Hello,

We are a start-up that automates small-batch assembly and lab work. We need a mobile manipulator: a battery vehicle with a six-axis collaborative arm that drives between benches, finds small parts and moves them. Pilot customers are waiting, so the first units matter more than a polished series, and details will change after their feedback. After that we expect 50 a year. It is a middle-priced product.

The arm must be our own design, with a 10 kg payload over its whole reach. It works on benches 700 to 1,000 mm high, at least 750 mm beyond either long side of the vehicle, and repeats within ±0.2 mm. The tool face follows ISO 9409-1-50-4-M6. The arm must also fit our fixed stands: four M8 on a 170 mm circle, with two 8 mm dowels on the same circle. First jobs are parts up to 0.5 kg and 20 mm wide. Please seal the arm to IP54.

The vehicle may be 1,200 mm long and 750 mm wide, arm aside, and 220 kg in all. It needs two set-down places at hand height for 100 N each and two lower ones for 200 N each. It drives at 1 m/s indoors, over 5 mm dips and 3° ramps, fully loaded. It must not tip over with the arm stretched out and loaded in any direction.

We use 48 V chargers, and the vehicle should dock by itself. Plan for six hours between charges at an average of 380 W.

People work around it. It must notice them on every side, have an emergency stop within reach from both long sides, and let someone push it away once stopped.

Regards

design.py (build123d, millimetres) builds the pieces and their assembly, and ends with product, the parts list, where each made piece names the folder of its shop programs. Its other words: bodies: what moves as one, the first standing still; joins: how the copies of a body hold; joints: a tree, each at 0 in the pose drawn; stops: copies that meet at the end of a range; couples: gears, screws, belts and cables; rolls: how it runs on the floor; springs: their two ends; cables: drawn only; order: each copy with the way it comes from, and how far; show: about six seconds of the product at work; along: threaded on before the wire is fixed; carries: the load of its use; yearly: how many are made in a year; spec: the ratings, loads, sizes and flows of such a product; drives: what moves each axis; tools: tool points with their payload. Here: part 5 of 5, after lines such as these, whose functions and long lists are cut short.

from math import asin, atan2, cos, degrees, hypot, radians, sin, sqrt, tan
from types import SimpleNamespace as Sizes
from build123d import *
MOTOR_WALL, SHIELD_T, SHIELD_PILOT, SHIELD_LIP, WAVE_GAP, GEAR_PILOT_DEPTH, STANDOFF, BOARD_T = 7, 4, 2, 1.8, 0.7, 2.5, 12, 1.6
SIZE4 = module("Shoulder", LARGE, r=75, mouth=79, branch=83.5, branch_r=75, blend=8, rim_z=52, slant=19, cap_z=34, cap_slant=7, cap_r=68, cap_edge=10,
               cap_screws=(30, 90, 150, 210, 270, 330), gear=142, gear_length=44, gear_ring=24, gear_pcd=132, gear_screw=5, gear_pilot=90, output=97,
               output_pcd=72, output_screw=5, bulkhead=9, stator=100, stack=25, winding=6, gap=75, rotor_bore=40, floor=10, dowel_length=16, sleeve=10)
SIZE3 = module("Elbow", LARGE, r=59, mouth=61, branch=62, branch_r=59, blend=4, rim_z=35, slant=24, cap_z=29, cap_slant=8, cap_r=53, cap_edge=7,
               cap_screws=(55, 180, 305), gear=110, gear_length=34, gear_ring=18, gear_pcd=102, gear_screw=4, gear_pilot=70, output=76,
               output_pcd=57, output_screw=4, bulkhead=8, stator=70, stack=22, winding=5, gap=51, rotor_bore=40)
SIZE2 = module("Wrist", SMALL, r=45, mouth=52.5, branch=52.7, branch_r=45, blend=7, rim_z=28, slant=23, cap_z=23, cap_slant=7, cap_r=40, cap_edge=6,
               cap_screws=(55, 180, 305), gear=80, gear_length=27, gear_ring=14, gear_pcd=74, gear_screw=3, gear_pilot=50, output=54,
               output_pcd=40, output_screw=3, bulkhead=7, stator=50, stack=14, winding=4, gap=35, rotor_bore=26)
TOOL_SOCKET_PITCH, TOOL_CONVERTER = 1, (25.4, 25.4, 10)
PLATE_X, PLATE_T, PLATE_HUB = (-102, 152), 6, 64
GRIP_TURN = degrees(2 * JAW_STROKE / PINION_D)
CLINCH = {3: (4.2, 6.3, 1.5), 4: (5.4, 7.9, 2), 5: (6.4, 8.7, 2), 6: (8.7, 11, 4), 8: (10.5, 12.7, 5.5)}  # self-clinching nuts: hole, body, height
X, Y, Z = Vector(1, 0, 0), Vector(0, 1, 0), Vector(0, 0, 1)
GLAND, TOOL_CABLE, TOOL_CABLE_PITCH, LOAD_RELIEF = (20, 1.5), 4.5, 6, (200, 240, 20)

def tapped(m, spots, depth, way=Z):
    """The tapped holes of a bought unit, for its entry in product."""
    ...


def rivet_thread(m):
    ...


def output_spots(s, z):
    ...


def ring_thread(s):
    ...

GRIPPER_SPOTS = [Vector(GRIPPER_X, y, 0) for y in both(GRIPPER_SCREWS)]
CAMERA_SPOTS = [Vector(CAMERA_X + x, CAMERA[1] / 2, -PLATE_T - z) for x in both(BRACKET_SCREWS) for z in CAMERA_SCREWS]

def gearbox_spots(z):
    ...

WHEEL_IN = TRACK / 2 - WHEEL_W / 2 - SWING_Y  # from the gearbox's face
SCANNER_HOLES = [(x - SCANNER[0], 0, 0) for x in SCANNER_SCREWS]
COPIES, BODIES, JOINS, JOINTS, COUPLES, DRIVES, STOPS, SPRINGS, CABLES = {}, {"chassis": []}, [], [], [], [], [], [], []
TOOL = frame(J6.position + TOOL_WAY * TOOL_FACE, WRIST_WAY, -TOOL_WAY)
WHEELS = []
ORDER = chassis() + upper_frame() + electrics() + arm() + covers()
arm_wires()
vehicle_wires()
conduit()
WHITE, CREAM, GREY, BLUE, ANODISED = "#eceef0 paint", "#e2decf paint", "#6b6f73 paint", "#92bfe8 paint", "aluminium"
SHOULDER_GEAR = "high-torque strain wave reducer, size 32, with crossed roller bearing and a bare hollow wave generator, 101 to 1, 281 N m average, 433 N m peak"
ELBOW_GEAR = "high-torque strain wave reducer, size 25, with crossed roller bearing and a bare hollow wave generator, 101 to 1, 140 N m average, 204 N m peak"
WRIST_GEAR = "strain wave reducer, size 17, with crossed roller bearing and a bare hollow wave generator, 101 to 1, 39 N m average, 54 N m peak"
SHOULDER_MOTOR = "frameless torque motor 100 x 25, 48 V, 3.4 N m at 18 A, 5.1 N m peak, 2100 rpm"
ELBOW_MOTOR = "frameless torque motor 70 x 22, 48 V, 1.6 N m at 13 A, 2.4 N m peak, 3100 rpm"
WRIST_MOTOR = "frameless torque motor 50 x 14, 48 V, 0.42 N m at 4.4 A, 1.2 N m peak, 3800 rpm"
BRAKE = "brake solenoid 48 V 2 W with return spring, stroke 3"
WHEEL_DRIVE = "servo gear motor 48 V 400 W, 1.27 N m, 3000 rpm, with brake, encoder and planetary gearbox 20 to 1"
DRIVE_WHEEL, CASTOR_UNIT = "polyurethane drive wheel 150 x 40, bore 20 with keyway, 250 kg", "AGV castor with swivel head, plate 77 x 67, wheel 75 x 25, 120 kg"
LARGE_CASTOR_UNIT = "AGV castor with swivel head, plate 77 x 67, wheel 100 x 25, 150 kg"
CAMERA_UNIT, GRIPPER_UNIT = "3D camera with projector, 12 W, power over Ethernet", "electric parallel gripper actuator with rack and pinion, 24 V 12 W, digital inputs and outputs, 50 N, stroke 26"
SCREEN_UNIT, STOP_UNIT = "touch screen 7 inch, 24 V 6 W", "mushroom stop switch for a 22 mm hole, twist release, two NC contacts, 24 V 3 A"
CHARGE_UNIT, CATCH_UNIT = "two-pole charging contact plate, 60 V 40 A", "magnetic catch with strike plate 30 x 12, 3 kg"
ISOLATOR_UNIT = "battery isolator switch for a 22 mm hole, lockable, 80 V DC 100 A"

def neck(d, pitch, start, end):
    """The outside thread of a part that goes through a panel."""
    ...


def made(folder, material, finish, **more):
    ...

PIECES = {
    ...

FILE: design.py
    "Shoulder band": made("shoulder_band", "rubber EPDM", "black rubber"),
    "Shoulder wire tube": made("shoulder_wire_tube", "aluminium 6061-T6", ANODISED),
    "Shoulder shaft": made("shoulder_shaft", "steel C45", "steel"),
    "Shoulder end shield": made("shoulder_end_shield", "aluminium 6061-T6", ANODISED),
    "Shoulder reducer": {"bought": SHOULDER_GEAR, "finish": "grey steel", "material": "alloy steel", "grams": 1750},
    "Shoulder reducer output": {"bought": SHOULDER_GEAR, "finish": "steel", "material": "bearing steel", "grams": 950, "threads": tapped(SIZE4.output_screw, output_spots(SIZE4, 0), 2 * SIZE4.output_screw + 2, -Z)},
    "Shoulder wave generator": {"bought": SHOULDER_GEAR, "finish": "steel", "material": "alloy steel", "grams": 270},
    "Shoulder stator": {"bought": SHOULDER_MOTOR, "finish": "steel", "material": "laminated silicon steel", "grams": 620},
    "Shoulder windings": {"bought": SHOULDER_MOTOR, "finish": "copper", "material": "copper, potted", "grams": 110},
    "Shoulder rotor": {"bought": SHOULDER_MOTOR, "finish": "nickel", "material": "steel ring with neodymium magnets", "grams": 420},
    "Shoulder tolerance ring": {"bought": "tolerance ring 24 x 25 x 5 as a torque limiter, slips at 3.1 N m", "finish": "steel", "material": "stainless spring steel 301", "grams": 0.6},
    "Shoulder gear seal": {"bought": "ORING 98x2", "finish": "black rubber", "material": "rubber NBR"},
    "Elbow housing": made("elbow_housing", "aluminium A356", GREY),
    "Elbow cap": made("elbow_cap", "PA12", BLUE),
    "Elbow gasket": made("elbow_gasket", "foam", "black rubber"),
    "Elbow output flange": made("elbow_output_flange", "aluminium 6061-T6", ANODISED),
    "Elbow slide ring": made("elbow_slide_ring", "PTFE", "white plastic"),
    "Elbow cushion": made("elbow_cushion", "foam", "black rubber"),
    "Elbow band": made("elbow_band", "rubber EPDM", "black rubber"),
    "Elbow wire tube": made("elbow_wire_tube", "aluminium 6061-T6", ANODISED),
    "Elbow shaft": made("elbow_shaft", "steel C45", "steel"),
    "Elbow end shield": made("elbow_end_shield", "aluminium 6061-T6", ANODISED),
    "Elbow reducer": {"bought": ELBOW_GEAR, "finish": "grey steel", "material": "alloy steel", "grams": 760},
    "Elbow reducer output": {"bought": ELBOW_GEAR, "finish": "steel", "material": "bearing steel", "grams": 420, "threads": tapped(SIZE3.output_screw, output_spots(SIZE3, 0), 2 * SIZE3.output_screw + 2, -Z)},
    "Elbow wave generator": {"bought": ELBOW_GEAR, "finish": "steel", "material": "alloy steel", "grams": 130},
    "Elbow stator": {"bought": ELBOW_MOTOR, "finish": "steel", "material": "laminated silicon steel", "grams": 200},
    "Elbow windings": {"bought": ELBOW_MOTOR, "finish": "copper", "material": "copper, potted", "grams": 57},
    "Elbow rotor": {"bought": ELBOW_MOTOR, "finish": "nickel", "material": "steel ring with neodymium magnets", "grams": 135},
    "Elbow tolerance ring": {"bought": "tolerance ring 24 x 25 x 5 as a torque limiter, slips at 1.45 N m", "finish": "steel", "material": "stainless spring steel 301", "grams": 0.6},
    "Elbow gear seal": {"bought": "ORING 78x2", "finish": "black rubber", "material": "rubber NBR"},
    "Wrist housing": made("wrist_housing", "aluminium A356", GREY),
    "Wrist cap": made("wrist_cap", "PA12", BLUE),
    "Wrist gasket": made("wrist_gasket", "foam", "black rubber"),
    "Wrist output flange": made("wrist_output_flange", "aluminium 6061-T6", ANODISED),
    "Wrist slide ring": made("wrist_slide_ring", "PTFE", "white plastic"),
    "Wrist cushion": made("wrist_cushion", "foam", "black rubber"),
    "Wrist band": made("wrist_band", "rubber EPDM", "black rubber"),
    "Wrist wire tube": made("wrist_wire_tube", "aluminium 6061-T6", ANODISED),
    "Wrist shaft": made("wrist_shaft", "steel C45", "steel"),
    "Wrist end shield": made("wrist_end_shield", "aluminium 6061-T6", ANODISED),
    "Wrist reducer": {"bought": WRIST_GEAR, "finish": "grey steel", "material": "alloy steel", "grams": 340},
    "Wrist reducer output": {"bought": WRIST_GEAR, "finish": "steel", "material": "bearing steel", "grams": 200, "threads": tapped(SIZE2.output_screw, output_spots(SIZE2, 0), 2 * SIZE2.output_screw + 2, -Z)},
    "Wrist wave generator": {"bought": WRIST_GEAR, "finish": "steel", "material": "alloy steel", "grams": 60},
    "Wrist stator": {"bought": WRIST_MOTOR, "finish": "steel", "material": "laminated silicon steel", "grams": 69},
    "Wrist windings": {"bought": WRIST_MOTOR, "finish": "copper", "material": "copper, potted", "grams": 21},
    "Wrist rotor": {"bought": WRIST_MOTOR, "finish": "nickel", "material": "steel ring with neodymium magnets", "grams": 49},
    "Wrist tolerance ring": {"bought": "tolerance ring 16 x 17 x 5 as a torque limiter, slips at 0.5 N m", "finish": "steel", "material": "stainless spring steel 301", "grams": 0.6},
    "Wrist gear seal": {"bought": "ORING 58x2", "finish": "black rubber", "material": "rubber NBR"},
    "Large brake star": made("large_brake_star", "steel C45", "blackened steel"),
    "Large driver board": made("large_driver_board", "FR4", "green"),
    "Large bearing outer": {"bought": "BEARING 6805"},  # 2RS, as are the small ones: the front one keeps the grease out of the motor
    "Large bearing inner": {"bought": "BEARING 6805"},
    "Large wave washer": {"bought": "wave spring washer for a 37 mm bearing, 1.5 high when free", "finish": "steel", "material": "spring steel", "grams": 1, "flexible": True},
    "Large motor encoder ring": {"bought": "reflective optical code wheel 34, 1180 lines with index, on a press-on hub, bore H7", "finish": "nickel", "material": "stainless steel", "grams": 9},
    "Large output encoder ring": {"bought": "magnetic encoder ring 26, one pole pair, absolute, on a hub with set screw", "finish": "dark grey plastic", "material": "steel with sintered NdFeB", "grams": 8, "threads": ring_thread(SIZE3)},
    "Large circlip": {"bought": "circlip DIN 471 24 x 1.2", "finish": "blackened steel", "material": "spring steel", "grams": 1.8, "flexible": True},
    "Large shaft seal": {"bought": "rotary shaft seal 20 x 26 x 4, single lip", "finish": "black rubber", "material": "rubber NBR", "grams": 1.5},
    "Large tube bush": {"bought": "flanged polymer plain bush 15 x 17 x 4", "finish": "grey plastic", "material": "acetal (POM)", "grams": 0.3},
    "Small brake star": made("small_brake_star", "steel C45", "blackened steel"),
    "Small driver board": made("small_driver_board", "FR4", "green"),
    "Small bearing outer": {"bought": "BEARING 6803"},
    "Small bearing inner": {"bought": "BEARING 6803"},
    "Small wave washer": {"bought": "wave spring washer for a 26 mm bearing, 1.5 high when free, 70 N at 0.7", "finish": "steel", "material": "spring steel", "grams": 1, "flexible": True},
    "Small motor encoder ring": {"bought": "reflective optical code wheel 26, 865 lines with index, on a press-on hub, bore H7", "finish": "nickel", "material": "stainless steel", "grams": 5},
    "Small output encoder ring": {"bought": "magnetic encoder ring 19, one pole pair, absolute, on a hub with set screw", "finish": "dark grey plastic", "material": "steel with sintered NdFeB", "grams": 5, "threads": ring_thread(SIZE2)},
    "Small circlip": {"bought": "circlip DIN 471 16 x 1", "finish": "blackened steel", "material": "spring steel", "grams": 0.7, "flexible": True},
    "Small shaft seal": {"bought": "rotary shaft seal 14 x 20 x 3, single lip", "finish": "black rubber", "material": "rubber NBR", "grams": 0.8},
    "Small tube bush": {"bought": "flanged polymer plain bush 10 x 12 x 4", "finish": "grey plastic", "material": "acetal (POM)", "grams": 0.2},
    "Forearm housing": made("forearm_housing", "aluminium A356", GREY),
    "Shoulder socket": made("shoulder_socket", "aluminium 6061-T6", ANODISED),
    "Elbow socket": made("elbow_socket", "aluminium 6061-T6", ANODISED),
    "Forearm socket": made("forearm_socket", "aluminium 6061-T6", ANODISED),
    "Forearm root socket": made("forearm_root_socket", "aluminium 6061-T6", ANODISED),
    "Forearm band": made("forearm_band", "rubber EPDM", "black rubber"),
    "Upper arm tube": made("upper_arm_tube", "aluminium 6061-T6", ANODISED),
    "Forearm tube": made("forearm_tube", "aluminium 6061-T6", ANODISED),
    "Tool flange": made("tool_flange", "aluminium 6061-T6", ANODISED),
    "Tool plate": made("tool_plate", "aluminium 6061-T6", ANODISED),
    "Camera bracket": made("camera_bracket", "aluminium 6061-T6", ANODISED),
    "Upper arm clamp": made("upper_arm_clamp", "PA12", "white plastic"),
    "Forearm clamp": made("forearm_clamp", "PA12", "white plastic"),
    "Conduit holder": made("conduit_holder", "PA12", "white plastic"),
    "Brake solenoid": {"bought": BRAKE, "finish": "zinc steel", "material": "steel and copper", "grams": 9},
    "Brake pin": {"bought": BRAKE, "finish": "steel", "material": "hardened steel", "grams": 1},
    "Lead bush": {"bought": "lead grommet with barb, 2.4 bore, for a 3.4 mm hole in 6 mm", "finish": "white plastic", "material": "silicone"},
    "Standoff": {"bought": "hexagon standoff M3 x 12, male and female", "finish": "brass", "material": "brass", "grams": 2.5, "threads": [{"male": True, "d": 3, "pitch": 0.5, "from": [0, 0, 0], "to": [0, 0, -6]}, *tapped(3, [(0, 0, STANDOFF)], 7)]},
    "Tool socket": {"bought": "M8 panel socket, eight pins, 24 V 1.5 A", "finish": "nickel", "material": "brass", "grams": 5, "threads": [{"male": True, "d": 8, "pitch": TOOL_SOCKET_PITCH, "from": [0, 0, 0], "to": [0, 0, -8]}]},
    "Tool converter": {"bought": "potted DC converter 48 V to 24 V, 0.6 A, short-circuit proof, with leads", "finish": "black plastic", "material": "copper case, potted", "grams": 17},
    "Camera": {"bought": CAMERA_UNIT, "finish": "#1240b4 paint", "material": "aluminium", "grams": 560, "threads": tapped(4, CAMERA_SPOTS, 10, Y)},
    "Lens window": {"bought": CAMERA_UNIT, "finish": "#101820 plastic", "material": "glass", "grams": 6},
    "Projector window": {"bought": CAMERA_UNIT, "finish": "#1c3c34 plastic", "material": "glass", "grams": 4},
    "Gripper": {"bought": GRIPPER_UNIT, "finish": "#5d6c78 paint", "material": "aluminium", "grams": 300, "threads": tapped(4, [p - Z * PLATE_T for p in GRIPPER_SPOTS], 13)},
    "Gripper rail": {"bought": GRIPPER_UNIT, "finish": "blackened steel", "material": "steel", "grams": 120},
    "Gripper pinion": {"bought": GRIPPER_UNIT, "finish": "steel", "material": "steel", "grams": 1},
    "Gripper jaw": {"bought": GRIPPER_UNIT, "finish": "blackened steel", "material": "steel", "grams": 15},
    "Castor top": {"bought": CASTOR_UNIT, "finish": "zinc steel", "material": "steel", "grams": 170},
    "Castor fork": {"bought": CASTOR_UNIT, "finish": "zinc steel", "material": "steel", "grams": 170},
    "Castor wheel": {"bought": CASTOR_UNIT, "finish": "light grey plastic", "material": "polyurethane on nylon", "grams": 110},
    "Large castor top": {"bought": LARGE_CASTOR_UNIT, "finish": "zinc steel", "material": "steel", "grams": 170},
    "Large castor fork": {"bought": LARGE_CASTOR_UNIT, "finish": "zinc steel", "material": "steel", "grams": 210},
    "Large castor wheel": {"bought": LARGE_CASTOR_UNIT, "finish": "light grey plastic", "material": "polyurethane on nylon", "grams": 190},
    "Wheel drive": {"bought": WHEEL_DRIVE, "finish": "black paint", "material": "steel and aluminium", "grams": 3900, "threads": tapped(5, gearbox_spots(0), 12)},
    "Wheel drive shaft": {"bought": WHEEL_DRIVE, "finish": "steel", "material": "alloy steel", "grams": 300, "threads": tapped(6, [(0, 0, WHEEL_IN + 29)], 18)},
    "Drive wheel hub": {"bought": DRIVE_WHEEL, "finish": "aluminium", "material": "aluminium", "grams": 600},
    "Drive tyre": {"bought": DRIVE_WHEEL, "finish": "black plastic", "material": "polyurethane 93 Shore A", "grams": 260},
    "Swing bush": {"bought": "flanged composite bush 20 x 23 x 15", "finish": "bronze", "material": "steel-backed bronze with PTFE", "grams": 16},
    "Washer M8": {"bought": "ISO7089 M8"},
    "Large washer M3": {"bought": "large washer ISO 7093 M3", "finish": "zinc steel", "material": "steel", "grams": 0.35},
    "Large washer M8": {"bought": "large washer ISO 7093 M8", "finish": "zinc steel", "material": "steel", "grams": 6},
    "Wheel washer": {"bought": "shaft end washer 6.4 x 30 x 2", "finish": "zinc steel", "material": "steel", "grams": 10},
    "Door washer": {"bought": "NYLON M5"},
    "Safety scanner": {"bought": "safety laser scanner with scan data over Ethernet, 275 degrees, 24 V 4 W", "finish": "black plastic", "material": "aluminium and PC", "grams": 670, "threads": tapped(5, SCANNER_HOLES, 9, -Z)},

    "Upright scanner": {"bought": "obstacle laser scanner, 180 degrees, 24 V 3 W", "finish": "#1c1e26 plastic", "material": "PC", "grams": 220},
    "Wall grommet": {"bought": "rubber grommet for a 20 mm hole in 4 mm", "finish": "black rubber", "material": "rubber EPDM", "grams": 3},
    "Plate grommet": {"bought": "rubber grommet for a 20 mm hole in 5 mm", "finish": "black rubber", "material": "rubber EPDM", "grams": 3},
    "Rail bush": {"bought": "rubber push-in cable bush, 5 bore, for an 8 mm hole in 6 mm", "finish": "black rubber", "material": "rubber EPDM"},
    "Lid gland": {"bought": "cable gland M20 x 1.5 with an insert for two 4.5 mm cables", "finish": "black plastic", "material": "PA6", "grams": 11, "threads": neck(*GLAND, 0, 10)},
    "Battery": {"bought": "lithium iron phosphate battery 48 V 60 Ah, 100 A, with protection board, thermistors and a fused charging port that is dead until it finds the charger", "finish": "#2a3a55 paint", "material": "steel case", "grams": 28800},
    "Fuse holder": {"bought": "fuse holder with 80 A 80 V DC fuse", "finish": "black plastic", "material": "PA6-GF30 V0", "grams": 90},
    "Fuse block": {"bought": "fuse block for 80 V DC with two inlets: 10 and 5 A on one; 30, 20 and 20 A on the other", "finish": "black plastic", "material": "PA6-GF30 V0", "grams": 160},
    "Contactor": {"bought": "DC contactor 100 A, coil 24 V 4 W, with mirror contact", "finish": "black plastic", "material": "PA6-GF30 V0", "grams": 300},
    "Converter": {"bought": "DC converter 48 V to 24 V, 10 A, with a remote on-off input, 12 V 5 mA", "finish": "aluminium", "material": "aluminium case", "grams": 550},
    "Safety controller": {"bought": "two-channel safety controller with speed monitor for two encoders, 24 V 5 W", "finish": "#f2c200 plastic", "material": "PA6-GF30 V0", "grams": 400},
    "Navigation controller": {"bought": "navigation controller with inertial sensor, 24 V 15 W", "finish": "dark grey paint", "material": "aluminium case", "grams": 750},
    "Vision computer": {"bought": "fanless vision computer with a power-over-Ethernet port, 24 V 52 W", "finish": "aluminium", "material": "aluminium case", "grams": 1100},
    "Wireless switch": {"bought": "five-port Ethernet switch with wireless client and antenna socket, 24 V 5 W", "finish": "dark grey paint", "material": "aluminium case", "grams": 260},
    "Wheel driver": {"bought": "servo driver 48 V, 12 A, 35 A peak, with brake output, brake release input, encoder output and safe torque off", "finish": "black paint", "material": "aluminium case", "grams": 450},
    "Arm controller": {"bought": "robot arm controller, 48 V 30 A peak for the joints and 24 V 40 W for its computer, with a 24 V tool port", "finish": "aluminium", "material": "aluminium case", "grams": 4300},
    "Earthing strap": {"bought": "antistatic drag strap 25 x 3, conductive, with eyelet", "finish": "black rubber", "material": "rubber EPDM", "grams": 9},
    "Bumper": {"bought": "switching safety edge 20 x 15, self-adhesive, 24 V", "finish": "black rubber", "material": "rubber EPDM", "grams": 200},
    "Charge block": {"bought": CHARGE_UNIT, "finish": "black plastic", "material": "PA6-GF30 V0", "grams": 90},
    "Charge contact": {"bought": CHARGE_UNIT, "finish": "copper", "material": "copper", "grams": 40},
    "Door catch": {"bought": CATCH_UNIT, "finish": "white plastic", "material": "PA6", "grams": 14},
    "Door strike": {"bought": CATCH_UNIT, "finish": "zinc steel", "material": "steel", "grams": 4},
    "Slot plug": {"bought": "rectangular blanking plug 18 x 41", "finish": "black rubber", "material": "rubber EPDM", "grams": 2},
    "Panel stud": {"bought": "STUD M3x10", "finish": WHITE},
    "Screen": {"bought": SCREEN_UNIT, "finish": "black plastic", "material": "PC-ABS", "grams": 550},
    "Screen glass": {"bought": SCREEN_UNIT, "finish": "#3a5682 plastic", "material": "glass", "grams": 35},
    "Stop button": {"bought": STOP_UNIT, "finish": "#e0202c plastic", "material": "PA6", "grams": 30, "threads": neck(22, 1, 1, 16)},
    "Stop contacts": {"bought": STOP_UNIT, "finish": "black plastic", "material": "PA6-GF30 V0", "grams": 40, "threads": [{"male": False, "d": 22, "pitch": 1, "from": [0, 0, 0], "to": [0, 0, -15]}]},
    "Power button": {"bought": "panel push button 16 mm, latching, 24 V 3 A", "finish": "#26262a plastic", "material": "stainless steel", "grams": 15, "threads": neck(16, 1, 1, 14)},
    "Reset button": {"bought": "panel push button 16 mm, momentary, lit green, 24 V 3 A", "finish": "#2c9058 plastic", "material": "stainless steel", "grams": 15, "threads": neck(16, 1, 1, 14)},
    "Brake key switch": {"bought": "key switch 16 mm, two poles, 60 V DC 2 A", "finish": "nickel", "material": "stainless steel", "grams": 25, "threads": neck(16, 1, 1, 14)},
    "Antenna": {"bought": "low-profile antenna 2.4 and 5 GHz, M16 stud", "finish": "black plastic", "material": "PC-ABS", "grams": 35, "threads": neck(16, 1, 1, 14)},
    "Isolator knob": {"bought": ISOLATOR_UNIT, "finish": "black plastic", "material": "PA6", "grams": 35, "threads": neck(22, 1, 1, 16)},
    "Isolator contacts": {"bought": ISOLATOR_UNIT, "finish": "grey plastic", "material": "PA6-GF30 V0", "grams": 230, "threads": [{"male": False, "d": 22, "pitch": 1, "from": [0, 0, 0], "to": [0, 0, -15]}]},
    "Button nut": {"bought": "panel nut M16 x 1", "finish": "nickel", "material": "brass", "grams": 3, "threads": [{"male": False, "d": 16, "pitch": 1, "from": [0, 0, 0], "to": [0, 0, -3]}]},
    "Clinch nut M3": {"bought": "CLINCH M3"},
    "Clinch nut M4": {"bought": "CLINCH M4"},
    "Clinch nut M5": {"bought": "CLINCH M5"},
    "Clinch nut M6": {"bought": "CLINCH M6"},
    "Clinch nut M8": {"bought": "self-clinching nut M8, for a 10.5 mm hole", "finish": "zinc steel", "material": "steel", "grams": 3.5, "threads": tapped(8, [(0, 0, CLINCH[8][2])], CLINCH[8][2] + 0.9)},
    "Rivet nut M4": {"bought": "blind rivet nut M4, reduced head, sheet 0.5-3, steel", "finish": "zinc steel", "material": "steel", "grams": 1.1, "threads": rivet_thread(4)},
    "Rivet nut M6": {"bought": "blind rivet nut M6, reduced head, sheet 0.5-3, steel", "finish": "zinc steel", "material": "steel", "grams": 3.4, "threads": rivet_thread(6)},
    "Plate edge guard": {"bought": "push-on rubber edge protector for 3 mm sheet, 610 long", "finish": "black rubber", "material": "rubber EPDM", "grams": 14},
    "Wall edge guard": {"bought": "push-on rubber edge protector for 4 mm sheet, 255 long", "finish": "black rubber", "material": "rubber EPDM", "grams": 7},
    "Fan": {"bought": "fan 80 x 80 x 25, 24 V 2 W", "finish": "black plastic", "material": "PBT-GF30", "grams": 80},
    "Cap screw M8x16": {"bought": "ISO4762 M8x16"},
    "Cap screw M8x12": {"bought": "ISO4762 M8x12"},
    "Cap screw M8x60": {"bought": "ISO4762 M8x60"},
    "Cap screw M4x6": {"bought": "ISO4762 M4x6"},
    "Cap screw M5x10": {"bought": "ISO4762 M5x10"},
    "Cap screw M4x10": {"bought": "ISO4762 M4x10"},
    "Sunk screw M5x25": {"bought": "ISO10642 M5x25"},
    "Cap screw M6x16": {"bought": "ISO4762 M6x16"},
    "Cap screw M6x12": {"bought": "ISO4762 M6x12"},
    "Cap screw M6x30": {"bought": "ISO4762 M6x30"},
    "Button screw M3x6": {"bought": "ISO7380 M3x6"},
    "Button screw M3x8": {"bought": "ISO7380 M3x8"},
    "Cap screw M4x12": {"bought": "ISO4762 M4x12"},
    "Cap screw M4x8": {"bought": "ISO4762 M4x8"},
    "Sunk screw M6x25": {"bought": "ISO10642 M6x25"},
    "White screw M3x6": {"bought": "ISO7380 M3x6", "finish": WHITE},
    "White screw M3x16": {"bought": "ISO7380 M3x16", "finish": WHITE},
    "Dowel 8x20": {"bought": "ISO2338 8x20"},
    "Cap screw M8x25": {"bought": "ISO4762 M8x25"},
    "Dowel 4x10": {"bought": "diamond locating pin with head 4 f7 x 5 and shank 3 m6 x 5", "finish": "steel", "material": "hardened steel", "grams": 0.6},
    "Dowel 4x16": {"bought": "diamond locating pin with head 4 f7 x 6 and shank 3 m6 x 10", "finish": "steel", "material": "hardened steel", "grams": 0.9},
    "Cap screw M3x10": {"bought": "ISO4762 M3x10"},
    "Cap screw M2x6": {"bought": "ISO4762 M2x6"},
    "Set screw M2.5x4": {"bought": "ISO4026 M2.5x4"},
    "Cap screw M5x35": {"bought": "ISO4762 M5x35"},
    "Cap screw M5x20": {"bought": "ISO4762 M5x20"},
    "Sunk screw M4x10": {"bought": "ISO10642 M4x10"},
    "Sunk screw M4x16": {"bought": "ISO10642 M4x16"},
    "Cap screw M4x25": {"bought": "ISO4762 M4x25"},
    "Sunk screw M3x8": {"bought": "ISO10642 M3x8"},
    "Dowel 3x10": {"bought": "diamond locating pin with head 3 f7 x 6 and shank 2.5 m6 x 4", "finish": "steel", "material": "hardened steel", "grams": 0.4},
    "Dowel 3x8": {"bought": "ISO2338 3x8"},
    "Cap screw M3x20": {"bought": "ISO4762 M3x20"},
    "Cap screw M3x30": {"bought": "ISO4762 M3x30"},
    "Cap screw M3x45": {"bought": "ISO4762 M3x45"},
    "Cap screw M3x16": {"bought": "ISO4762 M3x16"},
    "Cap screw M3x35": {"bought": "ISO4762 M3x35"},
    "Dowel 6x12": {"bought": "ISO2338 6x12"},
    "Cap screw M6x14": {"bought": "ISO4762 M6x14"},
    "Nut M3": {"bought": "ISO4032 M3"},
    "Cap screw M3x40": {"bought": "ISO4762 M3x40"},
    "Black screw M4x8": {"bought": "ISO7380 M4x8", "finish": "blackened steel"},
    "Dowel 5x16": {"bought": "ISO2338 5x16"},
    "Dowel 5x20": {"bought": "ISO2338 5x20"},
    "Black screw M4x12": {"bought": "ISO7380 M4x12", "finish": "blackened steel"},
    "Nut M4": {"bought": "ISO4032 M4"},
    "White screw M4x12": {"bought": "ISO7380 M4x12", "finish": WHITE},
    "White screw M4x8": {"bought": "ISO7380 M4x8", "finish": WHITE},
    "Tapping screw 2.9x16": {"bought": "TAPPING 2.9x16"},
    "Black screw M4x35": {"bought": "ISO7380 M4x35", "finish": "blackened steel"},
}

product = {
    "name": "Mobile manipulator with a six-axis 10 kg arm",
    "yearly": 50,
    "pieces": PIECES,
    "bodies": BODIES,
    "joins": JOINS,
    "joints": JOINTS,
    "couples": COUPLES,
    "stops": STOPS,
    "springs": SPRINGS,
    "drives": DRIVES,
    "tools": [{"on": "Tool flange-1", "at": TOOL.position, "payload_kg": 10}],
    "rolls": {"along": [1, 0, 0], "wheels": WHEELS},
    # Rails
    #   48 V, 80 A: battery, main fuse, isolator. The contact plate charges at 40 A through the battery's own fused port, which is dead away from the charger.
    #   48 V drives: from the isolator through both contactors to the fuse block, which feeds the arm controller (30 A) and each wheel driver (20 A).
    #   48 V, 5 A, ahead of the contactors: through the key switch to the wheel drivers' brake release inputs, so that a stopped vehicle can be pushed.
    #     The vehicle parks itself with a tenth of its charge left for this. The key's second pole tells the safety controller, which keeps the drives off.
    #   24 V, 10 A: converter, on the fuse block's 10 A way ahead of the contactors; the power button switches only its remote input. The power board fuses it
    #     for the safety controller, navigation controller, vision computer, switch, screen, both fans, and the arm controller's computer and tool port.
    #     The safety controller feeds its scanners, the navigation controller the upright one.
    # Arm: plus, minus and a twisted bus pair run from the arm controller through each wire tube, from driver board to driver board. The cores are PTFE
    #   covered, 4 mm2 up to the elbow and 2.5 mm2 beyond, so the 30 A fuse protects both. A large tube passes the 48 V plug whole; a wrist's lead has a
    #   receptacle on each core, and these and the bus plug pass one after the other. A converter in the tool flange gives the tool socket 24 V.
    #   Each motor (27, 19.5 or 12.6 A peak) hangs on its joint's board by three leads and each brake solenoid by two. The board reads the motor's optical
    #   code wheel, which gives the position, and the magnetic ring on the output, which tells the motor's turn at start-up.
    #   The controller keeps the base axis under 80 degrees a second squared, which the braked tyres hold without skidding.
    #   At full reach it keeps the shoulder under 290 N m, which leaves the vehicle a margin against tipping on a ramp.
    # Wheels: each gear motor with its brake, and its encoder, has a cable to its wheel driver; the drivers are on the navigation controller's bus.
    # Safety: both stop buttons, the reset button, both scanners and both bumpers each have a cable to the safety controller. It reads each wheel driver's
    #   encoder output and switches its safe torque off, so the wheels stay off while the arm works. At a stop it watches the drives run down and then
    #   drops both contactors; without current all brakes close.
    # Network: the switch joins both scanners' scan data, navigation controller, vision computer and arm controller, and has its antenna outside.
    # Tooling: through the conduit run 24 V and the open, close and gripped signals from the arm controller's tool port to the gripper, and Ethernet with
    #   power from the vision computer to the camera.
    "cables": CABLES,
    "order": ORDER,
    "carries": [{"on": [f"Shelf-{k}"], "newtons": 100} for k in (1, 2)] + [{"on": [f"Deck-{k}"], "newtons": 200} for k in (1, 2)],
    "show": [{"move": {"roll": 400}, "seconds": 1},
             {"move": {"base": -45, "shoulder": -22, "elbow": 40, "wrist 1": 18, "wrist 2": 20, "gripper": GRIP_TURN}, "seconds": 1.1},
             {"move": {"shoulder": -32, "elbow": 32, "wrist 1": 0, "wrist 2": 0}, "seconds": 0.6},
             {"move": {"gripper": 40}, "seconds": 0.4},
             {"move": {"base": -10, "shoulder": -8, "elbow": -10, "wrist 1": -18, "wrist 3": 180}, "seconds": 1.5},
             {"move": {"gripper": GRIP_TURN}, "seconds": 0.4},
             {"move": {"base": 0, "shoulder": 0, "elbow": 0, "wrist 1": 0, "wrist 3": 0, "gripper": 0}, "seconds": 1.2}],
    "spec": {"grams": 191000, "volts": 48, "watts": 380, "run_hours": 6, "mates": [["Tool flange-1", "PCD 50"], ["Foot-1", "PCD 170"]]},
}
